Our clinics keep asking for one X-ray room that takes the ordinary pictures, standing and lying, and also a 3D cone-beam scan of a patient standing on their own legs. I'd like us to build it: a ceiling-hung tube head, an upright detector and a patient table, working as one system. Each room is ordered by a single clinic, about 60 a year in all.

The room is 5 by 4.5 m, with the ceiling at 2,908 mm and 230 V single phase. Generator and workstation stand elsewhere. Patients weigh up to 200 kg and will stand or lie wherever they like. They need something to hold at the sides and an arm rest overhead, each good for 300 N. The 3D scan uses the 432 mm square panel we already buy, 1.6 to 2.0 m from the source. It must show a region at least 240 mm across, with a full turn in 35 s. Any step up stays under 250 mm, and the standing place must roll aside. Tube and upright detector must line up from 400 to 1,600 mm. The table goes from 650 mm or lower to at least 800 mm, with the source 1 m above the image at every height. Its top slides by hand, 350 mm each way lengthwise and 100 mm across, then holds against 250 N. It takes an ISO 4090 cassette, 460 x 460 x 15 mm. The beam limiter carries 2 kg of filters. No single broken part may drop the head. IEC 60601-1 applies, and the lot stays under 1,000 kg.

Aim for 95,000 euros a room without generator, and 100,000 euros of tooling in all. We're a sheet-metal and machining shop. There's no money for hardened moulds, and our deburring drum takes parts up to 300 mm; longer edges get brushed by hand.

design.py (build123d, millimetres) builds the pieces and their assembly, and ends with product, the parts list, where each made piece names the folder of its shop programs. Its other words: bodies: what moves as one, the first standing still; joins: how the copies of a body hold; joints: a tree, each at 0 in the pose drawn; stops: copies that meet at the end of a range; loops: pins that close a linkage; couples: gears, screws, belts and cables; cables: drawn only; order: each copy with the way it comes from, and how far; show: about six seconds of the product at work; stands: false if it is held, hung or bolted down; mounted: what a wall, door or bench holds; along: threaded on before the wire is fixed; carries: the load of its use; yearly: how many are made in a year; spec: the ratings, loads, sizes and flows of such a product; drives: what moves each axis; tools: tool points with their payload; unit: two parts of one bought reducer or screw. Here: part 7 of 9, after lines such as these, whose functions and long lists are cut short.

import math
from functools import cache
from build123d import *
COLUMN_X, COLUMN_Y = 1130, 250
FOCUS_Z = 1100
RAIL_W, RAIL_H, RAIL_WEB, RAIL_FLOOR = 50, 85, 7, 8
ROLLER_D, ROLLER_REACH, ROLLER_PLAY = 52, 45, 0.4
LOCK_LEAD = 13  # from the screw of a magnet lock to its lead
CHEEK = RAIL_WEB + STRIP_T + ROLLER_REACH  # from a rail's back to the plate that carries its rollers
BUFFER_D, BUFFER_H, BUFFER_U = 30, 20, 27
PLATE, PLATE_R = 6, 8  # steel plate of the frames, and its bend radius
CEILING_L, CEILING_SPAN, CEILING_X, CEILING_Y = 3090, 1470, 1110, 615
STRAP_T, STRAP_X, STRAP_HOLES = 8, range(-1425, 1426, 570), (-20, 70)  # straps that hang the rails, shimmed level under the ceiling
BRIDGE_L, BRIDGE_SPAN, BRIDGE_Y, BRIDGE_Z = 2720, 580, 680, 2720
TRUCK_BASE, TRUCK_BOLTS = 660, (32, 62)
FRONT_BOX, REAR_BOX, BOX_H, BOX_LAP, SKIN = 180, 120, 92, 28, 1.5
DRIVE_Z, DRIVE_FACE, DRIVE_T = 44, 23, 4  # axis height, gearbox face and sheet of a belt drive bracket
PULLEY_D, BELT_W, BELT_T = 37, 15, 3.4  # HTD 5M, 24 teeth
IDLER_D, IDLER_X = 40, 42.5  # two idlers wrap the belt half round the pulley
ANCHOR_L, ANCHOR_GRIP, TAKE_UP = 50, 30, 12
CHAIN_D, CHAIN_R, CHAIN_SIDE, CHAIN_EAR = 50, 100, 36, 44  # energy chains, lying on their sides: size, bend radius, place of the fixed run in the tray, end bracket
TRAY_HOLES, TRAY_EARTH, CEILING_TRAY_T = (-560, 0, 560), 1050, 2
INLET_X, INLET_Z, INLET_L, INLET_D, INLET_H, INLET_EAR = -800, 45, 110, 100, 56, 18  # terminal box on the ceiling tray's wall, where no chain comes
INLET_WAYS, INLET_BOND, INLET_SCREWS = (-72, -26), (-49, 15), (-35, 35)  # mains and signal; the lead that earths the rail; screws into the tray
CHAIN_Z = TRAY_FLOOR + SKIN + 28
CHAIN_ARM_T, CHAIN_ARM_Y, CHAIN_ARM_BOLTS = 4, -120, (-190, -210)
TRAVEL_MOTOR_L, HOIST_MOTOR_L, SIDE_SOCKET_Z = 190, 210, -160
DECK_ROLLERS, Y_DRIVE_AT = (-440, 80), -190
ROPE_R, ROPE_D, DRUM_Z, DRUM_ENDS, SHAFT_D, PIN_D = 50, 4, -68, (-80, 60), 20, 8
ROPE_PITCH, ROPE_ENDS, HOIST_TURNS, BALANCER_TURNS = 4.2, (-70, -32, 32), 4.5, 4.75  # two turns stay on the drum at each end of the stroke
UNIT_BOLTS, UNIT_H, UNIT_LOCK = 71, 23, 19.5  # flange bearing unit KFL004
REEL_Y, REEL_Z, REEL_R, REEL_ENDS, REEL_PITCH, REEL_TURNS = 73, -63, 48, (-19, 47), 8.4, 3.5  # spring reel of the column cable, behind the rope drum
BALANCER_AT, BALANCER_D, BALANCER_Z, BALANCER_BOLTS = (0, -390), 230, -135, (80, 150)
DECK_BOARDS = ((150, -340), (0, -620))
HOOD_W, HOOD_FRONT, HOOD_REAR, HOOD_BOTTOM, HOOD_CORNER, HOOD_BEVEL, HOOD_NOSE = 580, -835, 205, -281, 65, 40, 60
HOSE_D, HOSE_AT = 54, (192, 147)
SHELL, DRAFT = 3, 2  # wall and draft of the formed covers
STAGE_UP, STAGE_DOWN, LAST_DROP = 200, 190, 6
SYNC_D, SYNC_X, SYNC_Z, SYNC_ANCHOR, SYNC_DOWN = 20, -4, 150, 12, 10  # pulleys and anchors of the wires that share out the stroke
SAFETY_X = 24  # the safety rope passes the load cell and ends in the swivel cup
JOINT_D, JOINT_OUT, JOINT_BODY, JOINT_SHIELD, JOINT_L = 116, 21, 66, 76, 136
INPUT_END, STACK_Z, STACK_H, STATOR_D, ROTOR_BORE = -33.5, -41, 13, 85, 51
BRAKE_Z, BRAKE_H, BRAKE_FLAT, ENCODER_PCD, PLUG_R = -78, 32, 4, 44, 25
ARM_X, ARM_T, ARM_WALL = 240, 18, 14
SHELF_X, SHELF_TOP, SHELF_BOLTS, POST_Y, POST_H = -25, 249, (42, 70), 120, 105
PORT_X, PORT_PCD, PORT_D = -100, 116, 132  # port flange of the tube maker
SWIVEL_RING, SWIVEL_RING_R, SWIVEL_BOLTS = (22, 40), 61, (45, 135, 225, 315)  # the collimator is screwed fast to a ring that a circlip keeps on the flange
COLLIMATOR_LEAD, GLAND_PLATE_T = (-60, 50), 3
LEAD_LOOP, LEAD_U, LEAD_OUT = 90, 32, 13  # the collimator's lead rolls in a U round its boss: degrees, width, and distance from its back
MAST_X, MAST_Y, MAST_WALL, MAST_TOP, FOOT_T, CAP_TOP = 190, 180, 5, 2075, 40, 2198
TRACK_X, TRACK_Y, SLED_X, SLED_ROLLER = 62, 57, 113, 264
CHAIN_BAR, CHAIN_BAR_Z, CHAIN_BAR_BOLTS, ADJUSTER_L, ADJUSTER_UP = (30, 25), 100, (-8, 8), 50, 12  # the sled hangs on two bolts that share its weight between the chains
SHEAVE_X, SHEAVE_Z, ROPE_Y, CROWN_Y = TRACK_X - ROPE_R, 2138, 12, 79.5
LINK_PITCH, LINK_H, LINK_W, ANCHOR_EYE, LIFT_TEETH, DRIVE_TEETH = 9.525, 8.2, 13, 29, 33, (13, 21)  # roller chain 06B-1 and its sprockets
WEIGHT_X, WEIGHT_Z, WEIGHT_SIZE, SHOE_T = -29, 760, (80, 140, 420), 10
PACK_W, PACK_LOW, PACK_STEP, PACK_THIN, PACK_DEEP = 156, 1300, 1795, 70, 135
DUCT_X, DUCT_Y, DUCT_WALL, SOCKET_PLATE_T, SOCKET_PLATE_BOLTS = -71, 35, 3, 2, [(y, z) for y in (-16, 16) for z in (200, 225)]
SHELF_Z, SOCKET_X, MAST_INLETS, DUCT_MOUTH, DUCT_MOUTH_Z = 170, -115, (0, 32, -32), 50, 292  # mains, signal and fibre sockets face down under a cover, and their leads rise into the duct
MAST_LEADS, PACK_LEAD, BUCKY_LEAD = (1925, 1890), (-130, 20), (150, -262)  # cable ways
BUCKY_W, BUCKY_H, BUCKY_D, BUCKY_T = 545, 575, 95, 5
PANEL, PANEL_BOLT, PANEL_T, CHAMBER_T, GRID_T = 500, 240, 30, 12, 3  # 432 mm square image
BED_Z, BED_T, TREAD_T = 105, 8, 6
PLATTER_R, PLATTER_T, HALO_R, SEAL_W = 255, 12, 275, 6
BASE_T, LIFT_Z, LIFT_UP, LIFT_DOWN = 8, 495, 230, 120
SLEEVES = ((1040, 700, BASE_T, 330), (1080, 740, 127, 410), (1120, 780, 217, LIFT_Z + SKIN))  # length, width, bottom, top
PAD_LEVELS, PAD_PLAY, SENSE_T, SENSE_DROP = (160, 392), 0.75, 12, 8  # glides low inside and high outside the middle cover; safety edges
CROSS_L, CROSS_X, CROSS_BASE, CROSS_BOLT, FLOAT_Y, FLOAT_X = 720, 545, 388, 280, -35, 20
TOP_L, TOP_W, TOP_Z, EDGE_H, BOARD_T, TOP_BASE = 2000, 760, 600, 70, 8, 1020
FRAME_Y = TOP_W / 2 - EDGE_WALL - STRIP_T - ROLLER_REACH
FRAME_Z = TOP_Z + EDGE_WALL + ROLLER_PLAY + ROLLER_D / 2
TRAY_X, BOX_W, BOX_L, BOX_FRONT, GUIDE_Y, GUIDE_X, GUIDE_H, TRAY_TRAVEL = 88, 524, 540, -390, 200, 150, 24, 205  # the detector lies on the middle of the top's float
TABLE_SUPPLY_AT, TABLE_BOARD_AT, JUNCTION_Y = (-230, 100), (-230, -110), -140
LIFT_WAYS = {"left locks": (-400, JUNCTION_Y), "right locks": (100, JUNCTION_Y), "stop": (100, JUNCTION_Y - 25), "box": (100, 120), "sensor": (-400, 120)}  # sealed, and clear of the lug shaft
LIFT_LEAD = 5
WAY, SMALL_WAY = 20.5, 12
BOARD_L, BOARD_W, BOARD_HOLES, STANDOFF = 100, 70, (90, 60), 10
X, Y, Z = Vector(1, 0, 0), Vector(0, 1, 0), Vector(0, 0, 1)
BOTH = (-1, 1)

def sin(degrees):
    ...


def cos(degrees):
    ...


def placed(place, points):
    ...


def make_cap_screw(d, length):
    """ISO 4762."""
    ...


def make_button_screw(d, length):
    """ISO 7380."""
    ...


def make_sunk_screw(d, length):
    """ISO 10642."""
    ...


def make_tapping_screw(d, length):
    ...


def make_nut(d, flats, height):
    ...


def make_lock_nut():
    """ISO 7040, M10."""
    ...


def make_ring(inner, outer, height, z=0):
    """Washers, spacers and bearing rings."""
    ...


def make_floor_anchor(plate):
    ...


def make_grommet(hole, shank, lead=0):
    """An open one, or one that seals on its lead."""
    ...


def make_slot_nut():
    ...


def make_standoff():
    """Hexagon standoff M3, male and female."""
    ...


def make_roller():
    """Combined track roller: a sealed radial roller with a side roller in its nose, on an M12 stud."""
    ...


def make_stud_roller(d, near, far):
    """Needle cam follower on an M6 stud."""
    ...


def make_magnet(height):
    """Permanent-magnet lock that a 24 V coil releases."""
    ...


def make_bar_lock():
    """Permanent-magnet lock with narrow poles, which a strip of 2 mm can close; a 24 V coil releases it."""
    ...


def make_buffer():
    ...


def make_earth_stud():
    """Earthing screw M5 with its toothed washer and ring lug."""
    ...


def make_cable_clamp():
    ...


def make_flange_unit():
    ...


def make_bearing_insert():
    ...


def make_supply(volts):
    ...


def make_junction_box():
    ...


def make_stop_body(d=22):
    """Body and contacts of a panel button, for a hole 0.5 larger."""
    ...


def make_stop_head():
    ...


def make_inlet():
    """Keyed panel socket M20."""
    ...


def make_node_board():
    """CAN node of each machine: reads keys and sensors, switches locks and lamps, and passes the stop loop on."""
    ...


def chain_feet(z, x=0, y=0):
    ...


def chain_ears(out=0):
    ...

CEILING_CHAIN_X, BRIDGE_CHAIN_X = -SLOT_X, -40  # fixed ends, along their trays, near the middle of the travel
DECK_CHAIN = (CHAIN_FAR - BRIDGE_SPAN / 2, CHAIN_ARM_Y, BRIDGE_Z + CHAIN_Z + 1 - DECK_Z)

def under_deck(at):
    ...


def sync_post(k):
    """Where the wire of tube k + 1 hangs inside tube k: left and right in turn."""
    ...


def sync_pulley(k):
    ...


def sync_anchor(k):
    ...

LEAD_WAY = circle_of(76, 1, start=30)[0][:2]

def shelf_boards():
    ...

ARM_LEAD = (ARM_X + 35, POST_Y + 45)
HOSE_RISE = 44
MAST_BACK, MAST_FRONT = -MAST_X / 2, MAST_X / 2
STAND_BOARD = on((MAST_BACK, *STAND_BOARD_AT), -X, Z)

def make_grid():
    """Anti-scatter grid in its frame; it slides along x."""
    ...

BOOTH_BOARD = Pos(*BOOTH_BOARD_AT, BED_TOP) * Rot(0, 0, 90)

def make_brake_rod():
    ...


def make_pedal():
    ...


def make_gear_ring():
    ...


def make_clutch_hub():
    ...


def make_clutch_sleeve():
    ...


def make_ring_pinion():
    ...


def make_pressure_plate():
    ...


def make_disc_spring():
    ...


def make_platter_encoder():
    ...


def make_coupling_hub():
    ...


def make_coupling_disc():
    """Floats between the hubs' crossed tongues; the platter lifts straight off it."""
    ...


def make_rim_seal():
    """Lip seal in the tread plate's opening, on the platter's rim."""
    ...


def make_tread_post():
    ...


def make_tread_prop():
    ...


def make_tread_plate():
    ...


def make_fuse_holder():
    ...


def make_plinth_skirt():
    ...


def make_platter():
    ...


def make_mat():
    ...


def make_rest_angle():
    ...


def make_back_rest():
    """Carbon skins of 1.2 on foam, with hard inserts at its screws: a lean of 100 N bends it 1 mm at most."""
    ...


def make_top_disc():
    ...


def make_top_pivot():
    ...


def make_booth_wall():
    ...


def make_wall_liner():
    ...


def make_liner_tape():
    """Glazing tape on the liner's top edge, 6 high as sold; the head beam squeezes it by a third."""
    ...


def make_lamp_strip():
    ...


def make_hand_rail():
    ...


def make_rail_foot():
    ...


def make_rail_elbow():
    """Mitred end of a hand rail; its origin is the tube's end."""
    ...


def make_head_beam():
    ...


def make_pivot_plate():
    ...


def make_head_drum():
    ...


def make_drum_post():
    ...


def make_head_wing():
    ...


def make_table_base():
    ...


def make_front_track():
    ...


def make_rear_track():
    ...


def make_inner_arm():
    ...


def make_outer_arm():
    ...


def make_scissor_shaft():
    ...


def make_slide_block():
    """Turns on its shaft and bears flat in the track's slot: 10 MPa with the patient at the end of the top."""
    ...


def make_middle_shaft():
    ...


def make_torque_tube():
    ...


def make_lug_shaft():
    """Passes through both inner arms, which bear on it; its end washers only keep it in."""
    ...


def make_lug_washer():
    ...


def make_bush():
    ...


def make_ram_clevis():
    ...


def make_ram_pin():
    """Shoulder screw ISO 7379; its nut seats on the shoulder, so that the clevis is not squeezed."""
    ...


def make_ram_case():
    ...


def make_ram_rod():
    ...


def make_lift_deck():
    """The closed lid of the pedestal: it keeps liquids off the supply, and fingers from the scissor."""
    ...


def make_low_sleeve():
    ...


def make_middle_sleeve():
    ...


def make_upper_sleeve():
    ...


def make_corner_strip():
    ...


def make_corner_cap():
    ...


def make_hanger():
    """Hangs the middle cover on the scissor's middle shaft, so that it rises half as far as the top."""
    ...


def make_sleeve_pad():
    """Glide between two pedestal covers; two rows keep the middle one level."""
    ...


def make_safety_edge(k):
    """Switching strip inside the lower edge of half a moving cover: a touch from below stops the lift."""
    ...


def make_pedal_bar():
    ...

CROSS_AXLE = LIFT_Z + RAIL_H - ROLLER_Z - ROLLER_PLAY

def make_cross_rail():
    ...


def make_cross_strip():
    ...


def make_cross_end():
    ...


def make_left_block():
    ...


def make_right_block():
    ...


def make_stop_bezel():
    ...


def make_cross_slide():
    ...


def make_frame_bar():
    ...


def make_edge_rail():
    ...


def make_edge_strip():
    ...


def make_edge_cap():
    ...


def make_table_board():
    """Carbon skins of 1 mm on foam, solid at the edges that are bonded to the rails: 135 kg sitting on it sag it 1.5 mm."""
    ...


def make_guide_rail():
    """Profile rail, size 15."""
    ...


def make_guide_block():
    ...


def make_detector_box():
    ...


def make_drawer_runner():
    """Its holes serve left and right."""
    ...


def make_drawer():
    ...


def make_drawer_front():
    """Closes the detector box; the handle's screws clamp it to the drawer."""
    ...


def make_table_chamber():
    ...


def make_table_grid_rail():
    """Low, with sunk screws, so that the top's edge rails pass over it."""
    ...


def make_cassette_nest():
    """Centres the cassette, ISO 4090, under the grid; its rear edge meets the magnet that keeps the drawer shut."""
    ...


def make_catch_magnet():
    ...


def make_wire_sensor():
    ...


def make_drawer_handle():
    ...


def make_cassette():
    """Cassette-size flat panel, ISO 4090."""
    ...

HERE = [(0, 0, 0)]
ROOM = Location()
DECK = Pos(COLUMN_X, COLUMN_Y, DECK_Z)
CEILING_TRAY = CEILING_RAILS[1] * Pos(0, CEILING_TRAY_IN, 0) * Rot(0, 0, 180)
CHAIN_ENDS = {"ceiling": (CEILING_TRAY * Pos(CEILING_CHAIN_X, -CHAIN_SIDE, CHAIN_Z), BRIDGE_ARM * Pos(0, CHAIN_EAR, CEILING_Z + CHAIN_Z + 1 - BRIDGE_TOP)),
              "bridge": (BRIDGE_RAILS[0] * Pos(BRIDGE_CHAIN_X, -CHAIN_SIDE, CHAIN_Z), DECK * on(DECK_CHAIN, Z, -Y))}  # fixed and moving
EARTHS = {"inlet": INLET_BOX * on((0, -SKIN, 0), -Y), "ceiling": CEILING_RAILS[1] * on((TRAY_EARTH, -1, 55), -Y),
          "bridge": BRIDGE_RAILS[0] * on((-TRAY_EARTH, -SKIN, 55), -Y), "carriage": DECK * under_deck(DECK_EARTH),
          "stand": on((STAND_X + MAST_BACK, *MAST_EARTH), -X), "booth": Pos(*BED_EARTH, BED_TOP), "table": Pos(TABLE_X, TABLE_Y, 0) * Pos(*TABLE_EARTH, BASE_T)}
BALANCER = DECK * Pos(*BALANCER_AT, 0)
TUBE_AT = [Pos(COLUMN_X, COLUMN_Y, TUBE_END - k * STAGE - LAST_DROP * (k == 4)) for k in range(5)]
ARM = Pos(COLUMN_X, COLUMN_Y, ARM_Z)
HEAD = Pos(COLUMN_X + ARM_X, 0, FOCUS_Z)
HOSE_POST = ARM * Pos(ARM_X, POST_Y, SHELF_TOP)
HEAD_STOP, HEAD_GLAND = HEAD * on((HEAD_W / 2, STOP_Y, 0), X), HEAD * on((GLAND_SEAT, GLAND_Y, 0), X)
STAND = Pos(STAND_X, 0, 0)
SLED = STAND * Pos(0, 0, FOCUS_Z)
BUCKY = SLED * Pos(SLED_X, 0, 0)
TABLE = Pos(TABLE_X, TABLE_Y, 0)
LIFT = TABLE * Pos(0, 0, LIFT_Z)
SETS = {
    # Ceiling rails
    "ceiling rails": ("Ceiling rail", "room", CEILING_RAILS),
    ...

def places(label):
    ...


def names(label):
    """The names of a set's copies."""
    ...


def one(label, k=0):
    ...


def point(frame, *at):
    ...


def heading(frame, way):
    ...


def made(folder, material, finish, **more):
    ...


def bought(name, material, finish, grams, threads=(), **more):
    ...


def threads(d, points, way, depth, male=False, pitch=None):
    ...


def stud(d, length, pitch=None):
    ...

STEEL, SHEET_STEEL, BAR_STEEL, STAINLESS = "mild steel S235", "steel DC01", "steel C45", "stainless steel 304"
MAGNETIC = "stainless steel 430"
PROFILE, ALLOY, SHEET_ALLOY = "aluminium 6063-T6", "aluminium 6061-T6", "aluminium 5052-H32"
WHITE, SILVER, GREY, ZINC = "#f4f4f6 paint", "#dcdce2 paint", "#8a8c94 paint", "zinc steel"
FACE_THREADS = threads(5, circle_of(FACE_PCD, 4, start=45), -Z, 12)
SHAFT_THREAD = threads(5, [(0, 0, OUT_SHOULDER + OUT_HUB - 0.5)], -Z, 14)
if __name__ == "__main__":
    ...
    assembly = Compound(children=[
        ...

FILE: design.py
        *[at * make_platter_encoder() for at in places("platter encoder")],  # Platter encoder
        *[at * make_ring(0, 9.98, 31.5, 30.1) for at in places("encoder shaft")],  # Platter encoder shaft
        *[at * make_button_screw(4, 16) for at in places("platter encoder screws")],  # Button screw M4x16
        *[at * make_coupling_hub() for at in places("low hub")],  # Coupling hub
        *[at * make_ring(0, 4, 5, -5) for at in places("low hub screw")],  # Set screw M4x5
        *[at * make_coupling_disc() for at in places("coupling disc")],  # Coupling disc
        *[at * make_gear_ring() for at in places("gear ring")],  # Gear ring
        *[at * make_clutch_hub() for at in places("clutch hub")],  # Clutch hub
        *[at * make_clutch_sleeve() for at in places("clutch sleeve")],  # Clutch sleeve
        *[at * make_ring_pinion() for at in places("ring pinion")],  # Ring pinion
        *[at * make_disc_spring() for at in places("clutch spring")],  # Clutch spring
        *[at * make_pressure_plate() for at in places("pressure plate")],  # Pressure plate
        *[at * make_cap_screw(5, 60) for at in places("clutch screw")],  # Cap screw M5x60
        *[at * make_earth_stud() for at in places("booth earth stud")],  # Earth stud
        *[at * make_supply(48) for at in places("booth supply")],  # Drive supply
        *[at * make_button_screw(4, 6) for at in places("booth supply screws")],  # Button screw M4x6
        *[at * make_standoff() for at in places("booth board standoffs")],  # Standoff
        *[at * make_node_board() for at in places("booth board")],  # Node board
        *[at * make_button_screw(3, 6) for at in places("booth board screws")],  # Button screw M3x6
        *[at * make_inlet() for at in places("booth inlet")],  # Inlet socket
        *[at * make_inlet() for at in places("booth signal socket")],  # Signal socket
        *[at * make_fuse_holder() for at in places("fuse holders")],  # Fuse holder
        *[at * make_nut(12, 15, 3) for at in places("fuse nuts")],  # Fuse nut
        *[at * make_nut(20, 24, 4) for at in places("booth inlet nut")],  # Inlet nut
        *[at * make_tread_prop() for at in places("tread props")],  # Tread prop
        *[at * make_button_screw(8, 20) for at in places("tread prop screws")],  # Button screw M8x20
        *[at * make_tread_post() for at in places("tread posts")],  # Tread post
        *[at * make_tread_plate() for at in places("tread plate")],  # Tread plate
        *[at * make_grommet(SMALL_WAY, TREAD_T) for at in places("tread grommets")],  # Long grommet
        *[at * make_rim_seal() for at in places("rim seal")],  # Rim seal
        *[at * make_plinth_skirt() for at in places("plinth skirt")],  # Plinth skirt
        *[at * make_ring(8.4, 20, SHELL) for at in places("skirt washers")],  # Thick washer M8
        *[at * make_ring(2 * PLATTER_R + 4, 2 * HALO_R, 3) for at in places("low light ring")],  # Light ring
        *[at * make_brake_rod() for at in places("brake rod")],  # Brake rod
        *[at * make_pedal() for at in places("pedal")],  # Pedal
        *[at * make_button_screw(5, 16) for at in places("pedal screw")],  # Button screw M5x16
        *[at * make_platter() for at in places("platter")],  # Platter
        *[at * make_ring(0, 10, 24) for at in places("platter pin")],  # Dowel 10x24
        *[at * make_coupling_hub() for at in places("high hub")],  # Coupling hub
        *[at * make_ring(0, 4, 5, -5) for at in places("high hub screw")],  # Set screw M4x5
        *[at * make_sunk_screw(8, 70) for at in places("platter screws")],  # Sunk screw M8x70
        *[at * make_mat() for at in places("mat")],  # Mat
        *[at * make_rest_angle() for at in places("low angle")],  # Rest angle
        *[at * make_button_screw(6, 16) for at in places("low angle screws")],  # Button screw M6x16

        *[at * make_back_rest() for at in places("back rest")],  # Back rest
        *[at * make_button_screw(5, 35) for at in places("low rest screws")],  # Button screw M5x35
        *[at * make_top_disc() for at in places("top disc")],  # Top disc
        *[at * make_rest_angle() for at in places("high angle")],  # Rest angle
        *[at * make_button_screw(6, 12) for at in places("high angle screws")],  # Button screw M6x12
        *[at * make_top_pivot() for at in places("top pivot")],  # Top pivot
        *[at * make_button_screw(5, 12) for at in places("top pivot screws")],  # Button screw M5x12
        *[at * make_button_screw(5, 35) for at in places("high rest screws")],  # Button screw M5x35
        *[at * make_booth_wall() for at in places("walls")],  # Booth wall
        *[at * make_cap_screw(8, 130) for at in places("wall screws")],  # Cap screw M8x130
        *[at * make_lamp_strip() for at in places("lamp strips")],  # Lamp strip
        *[at * make_wall_liner() for at in places("wall liners")],  # Wall liner
        *[at * make_liner_tape() for at in places("liner tapes")],  # Liner tape
        *[at * make_hand_rail() for at in places("hand rail 1")],  # Hand rail
        *[at * make_rail_foot() for at in places("rail foot 1")],  # Rail foot
        *[at * make_rail_elbow() for at in places("rail elbow 1")],  # Rail elbow
        *[at * make_hand_rail() for at in places("hand rail 2")],  # Hand rail
        *[at * make_rail_foot() for at in places("rail foot 2")],  # Rail foot
        *[at * make_rail_elbow() for at in places("rail elbow 2")],  # Rail elbow
        *[at * make_hand_rail() for at in places("hand rail 3")],  # Hand rail
        *[at * make_rail_foot() for at in places("rail foot 3")],  # Rail foot
        *[at * make_rail_elbow() for at in places("rail elbow 3")],  # Rail elbow
        *[at * make_hand_rail() for at in places("hand rail 4")],  # Hand rail
        *[at * make_rail_foot() for at in places("rail foot 4")],  # Rail foot
        *[at * make_rail_elbow() for at in places("rail elbow 4")],  # Rail elbow
        *[at * make_cap_screw(8, 130) for at in places("hand rail screws")],  # Cap screw M8x130
        *[at * make_cap_screw(5, 16) for at in places("elbow screws")],  # Cap screw M5x16
        *[at * make_head_beam() for at in places("head beam")],  # Head beam
        *[at * make_drum_post() for at in places("drum posts")],  # Drum post
        *[at * make_button_screw(5, 12) for at in places("drum post screws")],  # Button screw M5x12
        *[at * make_pivot_plate() for at in places("pivot plate")],  # Pivot plate
        *[at * make_button_screw(6, 10) for at in places("pivot plate screws")],  # Button screw M6x10
        *[at * make_grommet(SMALL_WAY, 3) for at in places("beam grommet")],  # Small grommet
        *[at * make_ring(2 * PLATTER_R + 4, 2 * HALO_R, 3) for at in places("high light ring")],  # Light ring
        *[at * make_head_wing() for at in places("head wings")],  # Head wing
        *[at * make_tapping_screw(4.2, 13) for at in places("wing screws")],  # Tapping screw 4.2x13
        *[at * make_button_screw(8, 20) for at in places("beam screws")],  # Button screw M8x20
        *[at * make_flange_unit() for at in places("pivot units")],  # Bearing unit
        *[at * make_bearing_insert() for at in places("pivot inserts")],  # Bearing insert
        *[at * make_button_screw(8, 14) for at in places("pivot unit screws")],  # Button screw M8x14
        *[at * make_ring(0, 4, 5, -5) for at in places("pivot set screws")],  # Set screw M4x5
        *[at * make_head_drum() for at in places("head drum")],  # Head drum
        *[at * make_stop_body(16) for at in places("eyes")],  # Eye
        *[at * make_nut(16, 19, 3) for at in places("eye nuts")],  # Key nut
        *[at * make_button_screw(5, 12) for at in places("head drum screws")],  # Button screw M5x12
        *[at * make_table_base() for at in places("table base")],  # Table base
        *[at * make_earth_stud() for at in places("table earth stud")],  # Earth stud
        *[at * make_cable_clamp() for at in places("mains clamp")],  # Cable clamp
        *[at * make_button_screw(5, 20) for at in places("mains clamp screw")],  # Button screw M5x20
        *[at * make_supply(48) for at in places("table supply")],  # Drive supply
        *[at * make_button_screw(4, 6) for at in places("table supply screws")],  # Button screw M4x6
        *[at * make_standoff() for at in places("table board standoffs")],  # Standoff
        *[at * make_node_board() for at in places("table board")],  # Node board
        *[at * make_button_screw(3, 6) for at in places("table board screws")],  # Button screw M3x6
        *[at * make_floor_anchor(BASE_T) for at in places("table anchors")],  # Floor anchor
        *[at * make_ram_clevis() for at in places("ram clevis")],  # Ram clevis
        *[at * make_button_screw(8, 14) for at in places("clevis screws")],  # Button screw M8x14
        *[at * make_middle_shaft() for at in places("middle shaft")],  # Middle shaft
        *[at * make_inner_arm() for at in places("front inner arm")],  # Inner arm
        *[at * make_torque_tube() for at in places("torque tube")],  # Torque tube
        *[at * make_inner_arm() for at in places("rear inner arm")],  # Inner arm
        *[at * make_scissor_shaft() for at in places("inner shafts")],  # Scissor shaft
        *[at * make_bush() for at in places("middle bushes")],  # Bush
        *[at * make_outer_arm() for at in places("front outer arm")],  # Outer arm
        *[at * make_outer_arm() for at in places("rear outer arm")],  # Outer arm
        *[at * make_scissor_shaft() for at in places("outer shafts")],  # Scissor shaft
        *[at * make_ring(20.2, 30, 12) for at in places("arm spacers")],  # Shaft spacer
        *[at * make_bush() for at in places("low pivot bushes")],  # Bush
        *[at * make_bush() for at in places("high pivot bushes")],  # Bush
        *[at * make_slide_block() for at in places("low blocks")],  # Slide block
        *[at * make_ring(8.4, 24, 2) for at in places("low block washers")],  # Shoe washer
        *[at * make_button_screw(8, 16) for at in places("low block screws")],  # Button screw M8x16
        *[at * make_slide_block() for at in places("high blocks")],  # Slide block
        *[at * make_ring(8.4, 24, 2) for at in places("high block washers")],  # Shoe washer
        *[at * make_button_screw(8, 16) for at in places("high block screws")],  # Button screw M8x16
        *[at * make_front_track() for at in places("low front track")],  # Front track
        *[at * make_rear_track() for at in places("low rear track")],  # Rear track
        *[at * make_rear_track() for at in places("high front track")],  # Rear track
        *[at * make_front_track() for at in places("high rear track")],  # Front track
        *[at * make_button_screw(6, 12) for at in places("low track screws")],  # Button screw M6x12
        *[at * make_ram_case() for at in places("ram case")],  # Lift actuator
        *[at * make_ram_rod() for at in places("ram rod")],  # Lift actuator rod
        *[at * make_lug_shaft() for at in places("lug shaft")],  # Lug shaft
        *[at * make_ram_pin() for at in places("ram pin")],  # Ram pin
        *[at * make_ring(10.5, 20, 2) for at in places("ram pin washer")],  # Washer M10
        *[at * make_lock_nut() for at in places("ram pin nut")],  # Lock nut M10
        *[at * make_lug_washer() for at in places("lug washers")],  # Lug washer
        *[at * make_button_screw(8, 20) for at in places("lug screws")],  # Button screw M8x20
        *[at * make_lift_deck() for at in places("lift deck")],  # Lift deck
        *[at * make_grommet(SMALL_WAY, PLATE, LIFT_LEAD) for at in places("lift grommets")],  # Sealing grommet
        *[at * make_junction_box() for at in places("junction box")],  # Junction box
        *[at * make_button_screw(4, 10) for at in places("junction box screws")],  # Button screw M4x10
        *[at * make_button_screw(6, 12) for at in places("high track screws")],  # Button screw M6x12
        *[at * make_cross_rail() for at in places("cross rails")],  # Cross rail
        *[at * make_slot_nut() for at in places("cross rail nuts")],  # Slot nut
        *[at * make_button_screw(8, 20) for at in places("cross rail screws")],  # Button screw M8x20
        *[at * make_cross_strip() for at in places("cross strips")],  # Cross strip
        *[at * make_hanger() for at in places("hangers")],  # Hanger
        *[at * make_low_sleeve() for at in places("low sleeve")],  # Low sleeve
        *[at * make_button_screw(5, 8) for at in places("low sleeve screws")],  # Button screw M5x8
        *[at * make_grommet(SMALL_WAY, 3) for at in places("pedal grommet")],  # Small grommet
        *[at * make_tapping_screw(4.2, 9.5) for at in places("low lap screws")],  # Tapping screw 4.2x9.5
        *[at * make_pedal_bar() for at in places("pedal bar")],  # Foot switch bar
        *[at * make_button_screw(5, 10) for at in places("pedal bar screws")],  # Button screw M5x10
        *[at * make_middle_sleeve() for at in places("middle front sleeve")],  # Middle sleeve
        *[at * make_sleeve_pad() for at in places("front pads")],  # Sleeve pad
        *[at * make_safety_edge(1) for at in places("middle front edge")],  # Middle safety edge
        *[at * make_middle_sleeve() for at in places("middle rear sleeve")],  # Middle sleeve
        *[at * make_sleeve_pad() for at in places("rear pads")],  # Sleeve pad
        *[at * make_safety_edge(1) for at in places("middle rear edge")],  # Middle safety edge
        *[at * make_button_screw(5, 8) for at in places("middle sleeve screws")],  # Button screw M5x8
        *[at * make_tapping_screw(4.2, 9.5) for at in places("middle lap screws")],  # Tapping screw 4.2x9.5
        *[at * make_upper_sleeve() for at in places("upper front sleeve")],  # Upper sleeve
        *[at * make_safety_edge(2) for at in places("upper front edge")],  # Upper safety edge
        *[at * make_upper_sleeve() for at in places("upper rear sleeve")],  # Upper sleeve
        *[at * make_safety_edge(2) for at in places("upper rear edge")],  # Upper safety edge
        *[at * make_button_screw(5, 8) for at in places("upper sleeve screws")],  # Button screw M5x8
        *[at * make_tapping_screw(4.2, 9.5) for at in places("upper lap screws")],  # Tapping screw 4.2x9.5
        *[at * make_corner_strip() for at in places("front corner strips")],  # Corner strip
        *[at * make_corner_strip() for at in places("rear corner strips")],  # Corner strip
        *[at * make_corner_cap() for at in places("front corner caps")],  # Corner cap
        *[at * make_corner_cap() for at in places("rear corner caps")],  # Corner cap
        *[at * make_guide_rail() for at in places("front guide")],  # Guide rail
        *[at * make_guide_block() for at in places("front left block")],  # Guide block
        *[at * make_guide_block() for at in places("front right block")],  # Guide block
        *[at * make_guide_rail() for at in places("rear guide")],  # Guide rail
        *[at * make_guide_block() for at in places("rear left block")],  # Guide block
        *[at * make_guide_block() for at in places("rear right block")],  # Guide block
        *[at * make_cap_screw(4, 16) for at in places("guide screws")],  # Cap screw M4x16
        *[at * make_buffer() for at in places("guide buffers")],  # Buffer
        *[at * make_detector_box() for at in places("detector box")],  # Detector box
        *[at * make_grommet(SMALL_WAY, 3) for at in places("box grommet")],  # Small grommet
        *[at * make_drawer_runner() for at in places("drawer runners")],  # Drawer runner
        *[at * make_button_screw(5, 10) for at in places("runner screws")],  # Button screw M5x10
        *[at * make_magnet(GUIDE_H) for at in places("box lock")],  # Short magnet lock
        *[at * make_button_screw(6, 10) for at in places("box lock screw")],  # Button screw M6x10
        *[at * make_cap_screw(6, 10) for at in places("drawer stops")],  # Cap screw M6x10
        *[at * make_catch_magnet() for at in places("catch magnet")],  # Catch magnet
        *[at * make_button_screw(4, 6) for at in places("catch screw")],  # Button screw M4x6
        *[at * make_stud_roller(8, 1, 7) for at in places("wire hook")],  # Wire anchor
        *[at * make_nut(6, 10, 3) for at in places("wire hook nut")],  # Thin nut M6
        *[at * make_wire_sensor() for at in places("wire sensor")],  # Wire sensor
        *[at * make_button_screw(4, 8) for at in places("wire sensor screws")],  # Button screw M4x8
        *[at * make_button_screw(4, 6) for at in places("guide block screws")],  # Button screw M4x6
        *[at * make_table_chamber() for at in places("table chamber")],  # Table chamber
        *[at * make_table_grid_rail() for at in places("table grid rails")],  # Table grid rail
        *[at * make_grid() for at in places("table grid")],  # Grid
        *[at * make_sunk_screw(5, 20) for at in places("table grid screws")],  # Sunk screw M5x20
        *[at * make_drawer() for at in places("drawer")],  # Drawer
        *[at * make_drawer_front() for at in places("drawer front")],  # Drawer front
        *[at * make_drawer_handle() for at in places("drawer handle")],  # Drawer handle
        *[at * make_tapping_screw(4.2, 16) for at in places("drawer handle screws")],  # Tapping screw 4.2x16
        *[at * make_cassette() for at in places("cassette")],  # Cassette panel
        *[at * make_cassette_nest() for at in places("nest")],  # Cassette nest
        *[at * make_cap_screw(5, 8) for at in places("nest screws")],  # Cap screw M5x8
        *[at * make_cap_screw(5, 16) for at in places("nest stop screws")],  # Cap screw M5x16
        *[at * make_frame_bar() for at in places("frame bars")],  # Frame bar
        *[at * make_cross_slide() for at in places("cross slides")],  # Cross slide
        *[at * make_button_screw(8, 25) for at in places("frame screws")],  # Button screw M8x25
        *[at * make_nut(8, 13, 6.8) for at in places("frame nuts")],  # Nut M8
        *[at * make_roller() for at in places("cross rollers")],  # Track roller
        *[at * make_nut(12, 18, 10.8) for at in places("cross roller nuts")],  # Nut M12
        *[at * make_bar_lock() for at in places("cross locks")],  # Bar lock
        *[at * make_cap_screw(6, 16) for at in places("cross lock screws")],  # Cap screw M6x16
        *[at * make_roller() for at in places("top rollers")],  # Track roller
        *[at * make_nut(12, 18, 10.8) for at in places("top roller nuts")],  # Nut M12
        *[at * make_bar_lock() for at in places("top locks")],  # Bar lock
        *[at * make_cap_screw(6, 16) for at in places("top lock screws")],  # Cap screw M6x16
        *[at * make_cross_end() for at in places("first cross ends")],  # Cross end
        *[at * make_cross_end() for at in places("second cross ends")],  # Cross end
        *[at * make_buffer() for at in places("cross buffers")],  # Buffer
        *[at * make_cap_screw(6, 20) for at in places("cross end screws")],  # Cap screw M6x20
        *[at * make_left_block() for at in places("left block")],  # Left block
        *[at * make_right_block() for at in places("right block")],  # Right block
        *[at * make_stop_bezel() for at in places("stop bezel")],  # Stop bezel
        *[at * make_stop_body() for at in places("table stop")],  # Stop button
        *[at * make_stop_head() for at in places("table stop head")],  # Stop head
        *[at * make_ring(22, 29, 6) for at in places("table stop nut")],  # Stop nut
        *[at * make_button_screw(5, 8) for at in places("block screws")],  # Button screw M5x8
        *[at * make_table_board() for at in places("table top")],  # Table board
        *[at * make_edge_rail() for at in places("edge rails")],  # Edge rail
        *[at * make_edge_strip() for at in places("edge strips")],  # Edge strip
        *[at * make_edge_cap() for at in places("edge caps")],  # Edge cap
        *[at * make_buffer() for at in places("top buffers")],  # Buffer
        *[at * make_button_screw(5, 20) for at in places("edge cap screws")],  # Button screw M5x20
    ])


def slide(name, parent, child, at, axis, span=None, **more):
    return {"name": name, "type": "slide", "on": parent, "moves": child, "at": at, "axis": list(axis), **({"range": list(span)} if span else {}), **more}


def hinge(name, parent, child, frame, span=None, **more):
    return {"name": name, "type": "hinge", "on": parent, "moves": child, "at": point(frame, 0, 0, 0), "axis": heading(frame, Z), **({"range": list(span)} if span else {}), **more}


def stop(joint, at, first, second):
    return {"joint": joint, "at": at, "between": [first, second]}


def drive(joint, fixed, moving, rated, peak, speed):
    return {"joint": joint, "by": [one(fixed), one(moving)], "rated": rated, "peak": peak, "speed": speed, "brake": True}


def reach(half, base):
    """Travel to each side between a rail's buffers."""
    return half - BUFFER_H - ROLLER_D / 2 - base / 2


X_RANGE = [CEILING_X - COLUMN_X + s * reach(CEILING_L / 2, TRUCK_BASE) for s in BOTH]
Y_RANGE = [BRIDGE_Y - COLUMN_Y - sum(DECK_ROLLERS) / 2 + s * reach(BRIDGE_L / 2, DECK_ROLLERS[1] - DECK_ROLLERS[0]) for s in BOTH]
Z_RANGE = [-4 * STAGE_DOWN, 4 * STAGE_UP]
DETECTOR_RANGE = [(FOOT_T + MAST_TOP) / 2 - FOCUS_Z + s * reach((MAST_TOP - FOOT_T) / 2, 2 * SLED_ROLLER) for s in BOTH]
CROSS_RANGE = [s * reach(CROSS_L / 2, CROSS_BASE) - FLOAT_Y for s in BOTH]
TOP_RANGE = [s * reach(TOP_L / 2, TOP_BASE) - FLOAT_X for s in BOTH]
BOX_RANGE = [s * TRAY_TRAVEL - TRAY_X for s in BOTH]
PULLEY_TURN = 360 / (24 * 5)  # degrees a millimetre of belt
DRUM_TURN = math.degrees(1 / ROPE_R)
BODIES = {}
for label, (_, body, _) in SETS.items():
    BODIES.setdefault(body, []).extend(names(label))


# ======== Cable ways ========
WIRE, BLACK, PALE, EARTH = "stainless steel", "black rubber", "#d4d4d8 plastic", "#9acd32 plastic"
TUBE_BODIES = ["carriage", "tube 2", "tube 3", "tube 4", "tube 5"]


LOOSE = Location()  # points in the room that a cable passes smoothly
NODE = {"supply": (-34, 28), "bus in": (-18.5, 28), "bus out": (-5.5, 28), "cell": (26, 28), "inputs": (25, -29), "loop": (45, 16), "stop": (45, -1), "enable": (45, -12),
        **{f"out {k}": (12 * k - 46, -29) for k in range(1, 5)}}
DRIVER = {"supply": (-34, 28), "bus": (32.5, 29), "halls": (-5, 29), "encoder": (15, 29), "motor": (-2, -28), "brake": (33, -28)}
BOARDS = {"carriage": ("carriage", DECK * under_deck(DECK_BOARDS[0]), NODE), "swivel": ("carriage", DECK * under_deck(DECK_BOARDS[1]), DRIVER),
          "head": ("arm", ARM * shelf_boards()[0], NODE), "tilt": ("arm", ARM * shelf_boards()[1], DRIVER),
          "stand": ("room", STAND * STAND_BOARD, NODE), "booth": ("room", BOOTH_BOARD, NODE), "table": ("room", TABLE * Pos(*TABLE_BOARD_AT, BASE_T), NODE)}


def cable(d, finish, *runs, smooth=False):
    """A cable through runs of (body, frame, points): smooth through the points, or straight between them with round corners."""
    way = [(body, at, smooth or frame is LOOSE) for body, frame, *points in runs for at in placed(frame, points)]
    through = []
    for k, (body, at, soft) in enumerate(way):
        before, after = at - way[max(k - 1, 0)][1], way[min(k + 1, len(way) - 1)][1] - at
        if k in (0, len(way) - 1):
            stations = [(at, before + after)]
        elif not soft and before.get_angle(after) < 5 or max(before.length, after.length) > 12 * min(before.length, after.length) and smooth:
            stations = [(at, max(before, after, key=lambda leg: leg.length))]
        elif soft:
            stations = [(at, before.normalized() / before.length ** 0.5 + after.normalized() / after.length ** 0.5)]
        else:
            corner = min(3.5 * d * math.tan(math.radians(before.get_angle(after) / 2)), before.length * (0.95 if k == 1 else 0.49), after.length * (0.95 if k == len(way) - 2 else 0.49))
            stations = [(at - before.normalized() * corner, before), (at + after.normalized() * corner, after)]
        through += [[body, [round(v, 2) for v in p], [round(v, 3) for v in direction.normalized()]] for p, direction in stations]
    return {"d": d, "finish": finish, "through": through}


def to_plug(board, socket, rise):
    body, frame, sockets = BOARDS[board]
    return body, frame, (*sockets[socket], rise), (*sockets[socket], STANDOFF + 6)


def from_plug(board, socket, rise):
    body, frame, high, low = to_plug(board, socket, rise)
    return body, frame, low, high


def motor_plug(side, out):
    """Straight out of a travel motor's socket, through its plug."""
    return [(x, side * 13, SIDE_SOCKET_Z) for x in (42, out)]


def collimator_loop():
    """The lead's service loop between cover and collimator: an inner leg on the head, a U, and an outer leg that turns with the collimator."""
    radius, start = math.hypot(*COLLIMATOR_LEAD), math.degrees(math.atan2(*COLLIMATOR_LEAD[::-1]))
    back, angles = PORT_X - SWIVEL_RING[1], [start - LEAD_LOOP * k / 4 for k in range(5)]
    inner, outer = ([(back + LEAD_OUT, r * cos(a), r * sin(a)) for a in angles] for r in (radius, radius + LEAD_U))
    return ("head", HEAD, *inner), ("collimator", HEAD, *outer[::-1], (back, *outer[0][1:]))


def fan(board, main, *others):
    """The cores that leave a cable at its first plug for further sockets."""
    return [cable(2, BLACK, from_plug(board, main, 32 + 3 * k), to_plug(board, other, 32 + 3 * k)) for k, other in enumerate(others)]


HOSE = [(body, at) for body, frame, *points in (
    ("carriage", DECK, (*HOSE_AT, HOOD_BOTTOM - 6), (*HOSE_AT, HOOD_BOTTOM - 60)), ("tube 2", ROOM, (1240, 555, 2245)), ("tube 3", ROOM, (1000, 830, 2090)), ("tube 4", ROOM, (820, 925, 1885)),
    ("tube 5", ROOM, (825, 805, 1650)), ("arm", ROOM, (1070, 500, 1465)), ("arm", HOSE_POST * Pos(0, 0, POST_H + HOSE_RISE), (-130, 0, 14), (-50, 0, 0), (0, 0, 0), (50, 0, 0), (150, -25, -10), (350, -215, -75)),
    ("head", ROOM, (1850, -20, 1205), (1835, -135, 1135), (1715, -70, 1102), (1620, 12, 1100)), ("head", HEAD_GLAND, (0, 0, 55), (0, 0, 6))) for at in placed(frame, points)]
BRANCH = 10  # the station where the arm's leads leave the hose


def in_hose(u, v, start=0, end=None):
    """A lead's way beside the middle of the hose."""
    runs, across = [], X
    for k, (body, at) in enumerate(HOSE):
        along = (HOSE[min(k + 1, len(HOSE) - 1)][1] - HOSE[max(k - 1, 0)][1]).normalized()
        across = (across - along * across.dot(along)).normalized()
        runs.append((body, LOOSE, at + across * u + along.cross(across) * v))
    return runs[start:end]


def to_arm(u, v, x, y):
    """Down the hose, and out of its branch into the arm's cover."""
    return [("carriage", DECK, (HOSE_AT[0] + u, HOSE_AT[1] - v, -190)), *in_hose(u, v, end=BRANCH), ("arm", ARM, (ARM_X + 50, POST_Y + y, 385), (ARM_LEAD[0] + x, ARM_LEAD[1] + y, 320), (ARM_LEAD[0] + x, ARM_LEAD[1] + y, 225))]


def to_head(u, v, x, y):
    """Up from the arm's cover, and through the rest of the hose."""
    return [("arm", ARM, (ARM_LEAD[0] + x, ARM_LEAD[1] + y, 215), (ARM_LEAD[0] + x, ARM_LEAD[1] + y, 315), (ARM_X + 75, POST_Y + 8 + y, 385)), *in_hose(u, v, BRANCH + 1)]


def round_drum(start, lead, count):
    """Turns of a rope from its end at the drum's front, over the top if count is negative; each turn lies lead further on."""
    steps = [k / 12 for k in range(round(abs(count) * 12) + 1)]
    return [(start + lead * n, ROPE_R * (cos(a) - 1), DRUM_Z + ROPE_R * sin(a)) for n in steps for a in [180 + math.copysign(360 * n, count)]]


def hoist_rope(start):
    """The main rope hangs the column by the load cell. The safety rope, 5 mm longer, has an end of its own; each bears 9 kN, twelve times the load."""
    first, *wrap = round_drum(start, -math.copysign(ROPE_PITCH, start), -HOIST_TURNS)
    end = [(0, 0, 70)] if start < 0 else [(13, 0, 170), (15, 0, 105), (SAFETY_X, 0, 55), (SAFETY_X, 0, 34)]
    return cable(ROPE_D, WIRE, ("drum", DECK, first), ("carriage", DECK, *wrap), ("tube 5", TUBE_AT[4], *end), smooth=True)


def balancer_rope():
    first, *wrap = round_drum(ROPE_ENDS[0], ROPE_PITCH, BALANCER_TURNS)
    top = BALANCER_Z + BALANCER_D / 2
    return cable(ROPE_D, WIRE, ("drum", DECK, first), ("carriage", DECK, *wrap, (-43, BALANCER_AT[1] + 30, top)), ("balancer drum", BALANCER, (-43, 0, top)), smooth=True)


def open_belt(fixed, anchors, body, frame):
    """HTD 5M-15 with steel cords, from anchor to anchor: over an idler, under the pulley, over an idler. Drawn round."""
    arc = lambda x, d, angles: [(x + (d + BELT_T) / 2 * cos(a), 0, DRIVE_Z + (d + BELT_T) / 2 * sin(a)) for a in angles]
    first, last = sorted((place * Pos(0, 0, ANCHOR_L - ANCHOR_GRIP) for place in anchors), key=lambda place: (frame.inverse() * place).position.X)
    wrap = arc(0, PULLEY_D, range(210, 331, 30))
    return cable(BELT_T, PALE, (fixed, first, *HERE), (body, frame, *arc(-IDLER_X, IDLER_D, (90, 60, 30)), *wrap[:2]), (f"{body} pulley", frame, wrap[2]),
                 (body, frame, *wrap[3:], *arc(IDLER_X, IDLER_D, (150, 120, 90))), (fixed, last, *HERE), smooth=True)


def earth_lead(body, stud, frame, *points):
    """From the earth core or terminal of a mains lead to its stud."""
    return cable(3, EARTH, (body, frame, *points), (body, EARTHS[stud], (0, 0, 20), (0, 0, 5.5)))


def sync_wire(k):
    """Tube k hangs in this loop between its neighbours, and so stays half way between them."""
    side = -(-1) ** k
    loop = [(side * SYNC_D / 2 * cos(a), SYNC_D / 2 * sin(a), 4) for a in range(180, 361, 30)]
    hanging = [(TUBE_BODIES[k - 1], TUBE_AT[k - 1] * sync_post(k - 1), (0, -4, 18)), (TUBE_BODIES[k], TUBE_AT[k] * sync_pulley(k), *loop)]
    return cable(1.5, WIRE, *hanging, (TUBE_BODIES[k + 1], TUBE_AT[k + 1], sync_anchor(k + 1).position + (0, 4, -4)), smooth=True)


def lift_chain(y):
    arc = [(SHEAVE_X + ROPE_R * cos(a), y, SHEAVE_Z + ROPE_R * sin(a)) for a in range(0, 181, 15)]
    return cable(4, WIRE, ("detector", SLED, (TRACK_X, y, CHAIN_BAR_Z + CHAIN_BAR[1] / 2 + ADJUSTER_UP + ANCHOR_EYE)), ("room", STAND, *arc[:6]), ("sheave", STAND, arc[6]), ("room", STAND, *arc[7:]),
                 ("counterweight", STAND, (SHEAVE_X - ROPE_R, y, WEIGHT_Z + WEIGHT_SIZE[2] + ANCHOR_EYE)), smooth=True)


def up_duct(k, y, out):
    """From the back of socket k of the stand, by bends of 30 or more into its cable duct, up it and out at a grommet."""
    middle, z, start = (MAST_BACK + MAST_WALL + DUCT_X - DUCT_WALL) / 2, MAST_LEADS[out], MAST_INLETS[k]
    across, side = middle - SOCKET_X, start / 3
    bend = [(SOCKET_X + across * share, side, DUCT_MOUTH_Z + rise) for share, rise in ((0, -42), (0.14, -24), (0.5, -5), (0.86, 14), (1, 32))]
    return "room", LOOSE, *placed(STAND, [(SOCKET_X, start, SHELF_Z + 16), (SOCKET_X, start, SHELF_Z + 30), *bend, (middle, y, DUCT_MOUTH_Z + 130), (middle, y, DUCT_MOUTH_Z + 230), (middle, y, z - 130), (middle, y, z - 45),
                                          (middle + 2, y / 2, z - 12), (MAST_BACK + 5, y / 9, z), (MAST_BACK - 14, y / 9, z)])


def to_detector(u):
    """Out of the drive housing, round a hanging loop, and into the detector housing."""
    return [("room", STAND, (PACK_LEAD[0], PACK_LEAD[1] + u, 1335), (PACK_LEAD[0], PACK_LEAD[1] + u, PACK_LOW - 20)), ("room", LOOSE, *placed(STAND, [(-130, 30 + u, 1100), (-125, 90 + u, 620), (-70, 140 + u, 480)])),
            ("detector", LOOSE, *placed(SLED, [(20, BUCKY_LEAD[0] + u, -480), (45, BUCKY_LEAD[0] + u, -310), (85, BUCKY_LEAD[0] + u, BUCKY_LEAD[1])])),
            ("detector", BUCKY, (BUCKY_T + 12, BUCKY_LEAD[0] + u, BUCKY_LEAD[1]), (BUCKY_T + 15, BUCKY_LEAD[0] + u, -PANEL / 2))]


CHAIN_LEADS = {"mains": (-10, 9), "signal": (1, 14), "motor": (12, 9), "anode": (-8, -7), "cathode": (8, -7)}  # outward and up, in a chain
CHAIN_LOOPS = {"ceiling": ("room", "bridge", 655), "bridge": ("bridge", "carriage", 890)}  # bodies, and the straight run from the fixed end to the bend


def in_chain(which, u=0, v=0, lead=20):
    """A way from the fixed end of an energy chain, round its bend, to the moving end."""
    (start, end), (fixed, moving, run) = CHAIN_ENDS[which], CHAIN_LOOPS[which]
    bend = [(run + (CHAIN_R + u) * sin(a), (CHAIN_R + u) * cos(a) - CHAIN_R, v + 0.5) for a in range(0, 181, 30)]
    stations = [(fixed, start, (-lead, u, v), (20, u, v), (run - 50, u, v), *bend[:4]), (moving, start, *bend[4:], (run - 50, -2 * CHAIN_R - u, v + 1)), (moving, end, (20, -u, v), (-lead, -u, v))]
    return [(body, LOOSE, *placed(frame, points)) for body, frame, *points in stations]


def to_bridge(lead):
    """Through the ceiling chain, over its tray's lip and down to the bridge chain."""
    u, v = CHAIN_LEADS[lead]
    return [*in_chain("ceiling", u, v), ("bridge", LOOSE, *placed(CHAIN_ENDS["ceiling"][1], [(-62 + u, -16 - u, v + 12), (-85 + u, -62, v + 18), (-78 + u, -120, v - 8)]),
                                         *placed(CHAIN_ENDS["bridge"][0], [(-115, u, v + 30), (-55, u, v + 3)]))]


def hood_lead(lead):
    return CHAIN_ARM_Y + 70 + 16 * list(CHAIN_LEADS).index(lead)


def to_carriage(lead):
    """Through the bridge chain, round its tray's lip and in at the notch of the hood."""
    (u, v), (x, _, z), y = CHAIN_LEADS[lead], DECK_CHAIN, hood_lead(lead)
    return [*in_chain("bridge", u, v), ("carriage", DECK, (x - u, y, z + v + 12), (x - 120, y, z + v + 12), (x - 120, y, -90), (-HOOD_W / 2, y, -90))]


def from_socket(k, lead):
    """From a socket's terminals through the inlet box and its gland, past the high-voltage leads, to the chain's fixed end."""
    y, (u, v), past = INLET_WAYS[k] - CEILING_TRAY_T, CHAIN_LEADS[lead], -CHAIN_SIDE - 40 + 14 * k
    return ("room", CEILING_TRAY, (INLET_X - INLET_L / 2 + 16, y, INLET_Z), (INLET_X + INLET_L, y, INLET_Z), (INLET_X + 2 * INLET_L, past, INLET_Z), (CEILING_CHAIN_X - 130, past, CHAIN_Z + v),
            (CEILING_CHAIN_X - 70 - 20 * k, u - CHAIN_SIDE, CHAIN_Z + v))


def from_ceiling(k, lead):
    u, v = CHAIN_LEADS[lead]
    return "room", CHAIN_ENDS["ceiling"][0], (-120 - 30 * k, u, RAIL_H + STRAP_T - CHAIN_Z), (-120 - 30 * k, u, v)

def column_cable():
    """From its reel straight down to the swivel unit. The reel's spring keeps it taut, 19 mm behind the ropes at every height."""
    steps = [k / 12 for k in range(round(REEL_TURNS * 12) + 1)]
    first, *wrap = [(REEL_ENDS[1] - 7 - REEL_PITCH * n, REEL_Y + REEL_R * cos(a), REEL_Z + REEL_R * sin(a)) for n in steps for a in [180 + 360 * (n - REEL_TURNS)]]
    return cable(8, BLACK, ("reel drum", DECK, first), ("carriage", DECK, *wrap), ("tube 5", TUBE_AT[4], (0, PLUG_R, 60), (0, PLUG_R, 20)), smooth=True)


def joint_leads(body, frame):
    """Inside a swivel or tilt unit, from its socket: to the motor, the brake and the encoder."""
    top = 10 - JOINT_L
    return [cable(4, BLACK, (body, frame, (3, -PLUG_R, top), (3, -PLUG_R, -117), (30, -12, -117), (35.5, 20.5, -117), (35.5, 20.5, -89), (*LEAD_WAY, -81), (*LEAD_WAY, STACK_Z - STACK_H - 5))),
            cable(3, BLACK, (body, frame, (-3, -PLUG_R, top), (-3, -PLUG_R, BRAKE_Z - BRAKE_H))), cable(3, BLACK, (body, frame, (0, 3 - PLUG_R, top), (0, 3 - PLUG_R, -119), (0, -15, -119)))]


def through_deck(way, *under):
    """From the lift's junction box, under the deck and up through a sealing grommet."""
    return "lift", LIFT, *[(x, y, -24) for x, y in (*under, LIFT_WAYS[way])], (*LIFT_WAYS[way], 17)


def lock_leads(side, s):
    """From the lift's junction box to the cross lock and the long lock of one side, outside the travel of the detector box."""
    face = CROSS_X - CHEEK
    x = face - 20
    start = (*through_deck("left locks" if s > 0 else "right locks", (-s * 25, JUNCTION_Y)), (-s * 440, JUNCTION_Y, 10), (-s * 440, -285, 8), (-s * x, -285, 8), (-s * x, -130, 8))
    return [cable(LIFT_LEAD, BLACK, start, ("frame", side, (x, LOCK_LEAD + 30, CROSS_AXLE - 24), (x, LOCK_LEAD, CROSS_AXLE), (face, LOCK_LEAD, CROSS_AXLE))),
            cable(4, BLACK, ("frame", side, (face - 8, LOCK_LEAD, CROSS_AXLE), (x, -20, CROSS_AXLE + 10), (x, -200, FRAME_Z), (face - 100, -250, FRAME_Z), (LOCK_LEAD, 40 - FRAME_Y, FRAME_Z), (LOCK_LEAD, -FRAME_Y, FRAME_Z)))]


def edge_leads():
    """The four safety edges lie in one loop, from the lift's junction box down the left end of the covers."""
    ways = [[("lift", LIFT, (-25, JUNCTION_Y - 15, -20), (-549, JUNCTION_Y - 15, -20), (-549, JUNCTION_Y - 15, SLEEVES[2][2] + 13 - LIFT_Z))],
            [("lift", LIFT, (-25, JUNCTION_Y - 8, -20), (-529, JUNCTION_Y - 8, -20), (-529, JUNCTION_Y - 8, -60)), ("middle cover", TABLE, (-529, -60, 300), (-529, -60, SLEEVES[1][2] + 13))]]
    for body, (length, width, low, _) in zip(("middle cover", "lift"), SLEEVES[1:]):
        x, y = SKIN + SENSE_T / 2 - length / 2, SKIN + SENSE_T / 2 - width / 2
        ways.append([(body, TABLE, (x, y + 19, low + 3), (x, y, low + 3), (x + 19, y, low + 3))])
    return ways


product = {
    "name": "Ceiling-hung cone-beam X-ray system with turntable booth, detector stand and lifting table",
    "yearly": 60,
    "pieces": {
        "Ceiling rail": made("ceiling_rail", PROFILE, SILVER),
        "Ceiling strip": made("ceiling_strip", MAGNETIC, "stainless steel"),
        "Slot nut": bought("slot nut M8 for a slot of 8", "steel", ZINC, 16, threads(8, HERE, -Z, 7)),
        "Ceiling strap": made("ceiling_strap", STEEL, ZINC),
        "Sunk screw M8x20": {"bought": "ISO10642 M8x20"},
        "Ceiling tray": made("ceiling_tray", SHEET_STEEL, SILVER),
        "Floor anchor": bought("wedge anchor M10 x 100 with nut and washer, above the floor line", "steel", ZINC, 25),
        "Inlet box": made("inlet_box", SHEET_STEEL, SILVER),
        "Inlet socket": bought("keyed mains panel socket M20, 2 poles and earth, 250 V 16 A", "brass", "nickel", 45, stud(20, 16, 1.5)),
        "Signal socket": bought("keyed signal panel socket M20, 16 poles, 30 V 2 A", "brass", "nickel", 40, stud(20, 16, 1.5)),
        "Cable gland": bought("cable gland M20 x 1.5, cable 7 to 13 mm, nylon", "PA6", "grey plastic", 9, stud(20, 7, 1.5)),
        "Inlet nut": bought("lock nut M20 x 1.5", "brass", "nickel", 7, threads(20, HERE, Z, 4, pitch=1.5)),
        "Thin nut M5": {"bought": "ISO4035 M5"},
        "Inlet lid": made("inlet_lid", SHEET_STEEL, SILVER),
        "Chain end": bought("end bracket with strain relief for energy chain 50 x 50, bend radius 100", "PA6-GF30", "grey plastic", 95, threads(5, chain_feet(-28), Z, 10) + threads(5, chain_ears(), Y, 10)),
        "Button screw M5x10": {"bought": "ISO7380 M5x10"},
        "Earth stud": bought("earthing screw M5 x 7 with toothed washer and ring lug", "brass", "nickel", 4, stud(5, 7)),
        "Washer M5": {"bought": "ISO7089 M5"},
        "Cross plate": made("cross_plate", STEEL, SILVER),
        "Bridge rail": made("bridge_rail", PROFILE, SILVER),
        "Bridge strip": made("bridge_strip", MAGNETIC, "stainless steel"),
        "Button screw M8x20": {"bought": "ISO7380 M8x20"},
        "Truck": made("truck", STEEL, SILVER),
        "Track roller": bought("combined track roller 52 x 26 with side roller, M12 stud, sealed", "bearing steel", "bright steel", 420, stud(12, 20)),
        "Nut M12": {"bought": "ISO4032 M12"},
        "Magnet lock": bought("permanent-magnet lock 38 x 45, released by 24 V 6 W, with sprung pole, pull 370 N", "steel", ZINC, 330, threads(6, HERE, Z, 13)),
        "Cap screw M6x16": {"bought": "ISO4762 M6x16"},
        "Drive bracket": made("drive_bracket", STEEL, ZINC),
        "Travel gearmotor": bought("servo gearmotor 48 V 200 W, planetary 25:1, with drive, brake, absolute encoder and side sockets", "aluminium", "dark grey paint", 2300, FACE_THREADS),
        "Travel gearmotor shaft": bought("servo gearmotor 48 V 200 W, planetary 25:1, with drive, brake, absolute encoder and side sockets", "steel", "bright steel", 85, SHAFT_THREAD),
        "Button screw M5x12": {"bought": "ISO7380 M5x12"},
        "Small pulley": bought("timing pulley HTD 5M, 24 teeth, bore 14 with keyway", "aluminium", "aluminium", 55),
        "Shaft washer": bought("large washer ISO 7093 for M5, 20 x 2", "steel", ZINC, 5),
        "Belt idler": bought("ball-bearing back idler 40 x 17, flanged, M10 stud", "steel", "bright steel", 150, stud(10, 14)),
        "Nut M10": {"bought": "ISO4032 M10"},
        "Button screw M6x10": {"bought": "ISO7380 M6x10"},
        "Bridge chain arm": made("bridge_chain_arm", STEEL, ZINC),
        "Button screw M8x16": {"bought": "ISO7380 M8x16"},
        "Bridge tray": made("bridge_tray", SHEET_STEEL, SILVER),
        "Button screw M5x8": {"bought": "ISO7380 M5x8"},
        "Carriage frame": made("carriage_frame", STEEL, SILVER),
        "Grommet": bought("push-in cable grommet for a hole of 20.5", "rubber EPDM", "black rubber", 1.4),
        "Hoist frame": made("hoist_frame", STEEL, ZINC),
        "Column tube 1": made("column_tube_1", PROFILE, WHITE),
        "Guide bar": made("guide_bar", "alloy steel 42CrMo4", "bright steel"),
        "Wire post": bought("wire anchor post 8 x 20, M6 stud", "steel", ZINC, 9, stud(6, 6)),
        "Cap screw M6x20": {"bought": "ISO4762 M6x20"},
        "Cable reel": bought("spring cable reel for 1.7 m of 20-core lead 8, pull 15 N, without slip ring", "steel", "dark grey paint", 900),
        "Cable reel drum": bought("spring cable reel for 1.7 m of 20-core lead 8, pull 15 N, without slip ring", "PA6", "black plastic", 350),
        "Bearing unit": bought("flange bearing unit KFL004, bore 20, with set screw", "zinc", "grey steel", 110),
        "Bearing insert": bought("flange bearing unit KFL004, bore 20, with set screw", "bearing steel", "bright steel", 50, threads(4, [(0, 14, UNIT_LOCK)], -Y, 4)),
        "Button screw M8x14": {"bought": "ISO7380 M8x14"},
        "Rope drum": made("rope_drum", ALLOY, "aluminium"),
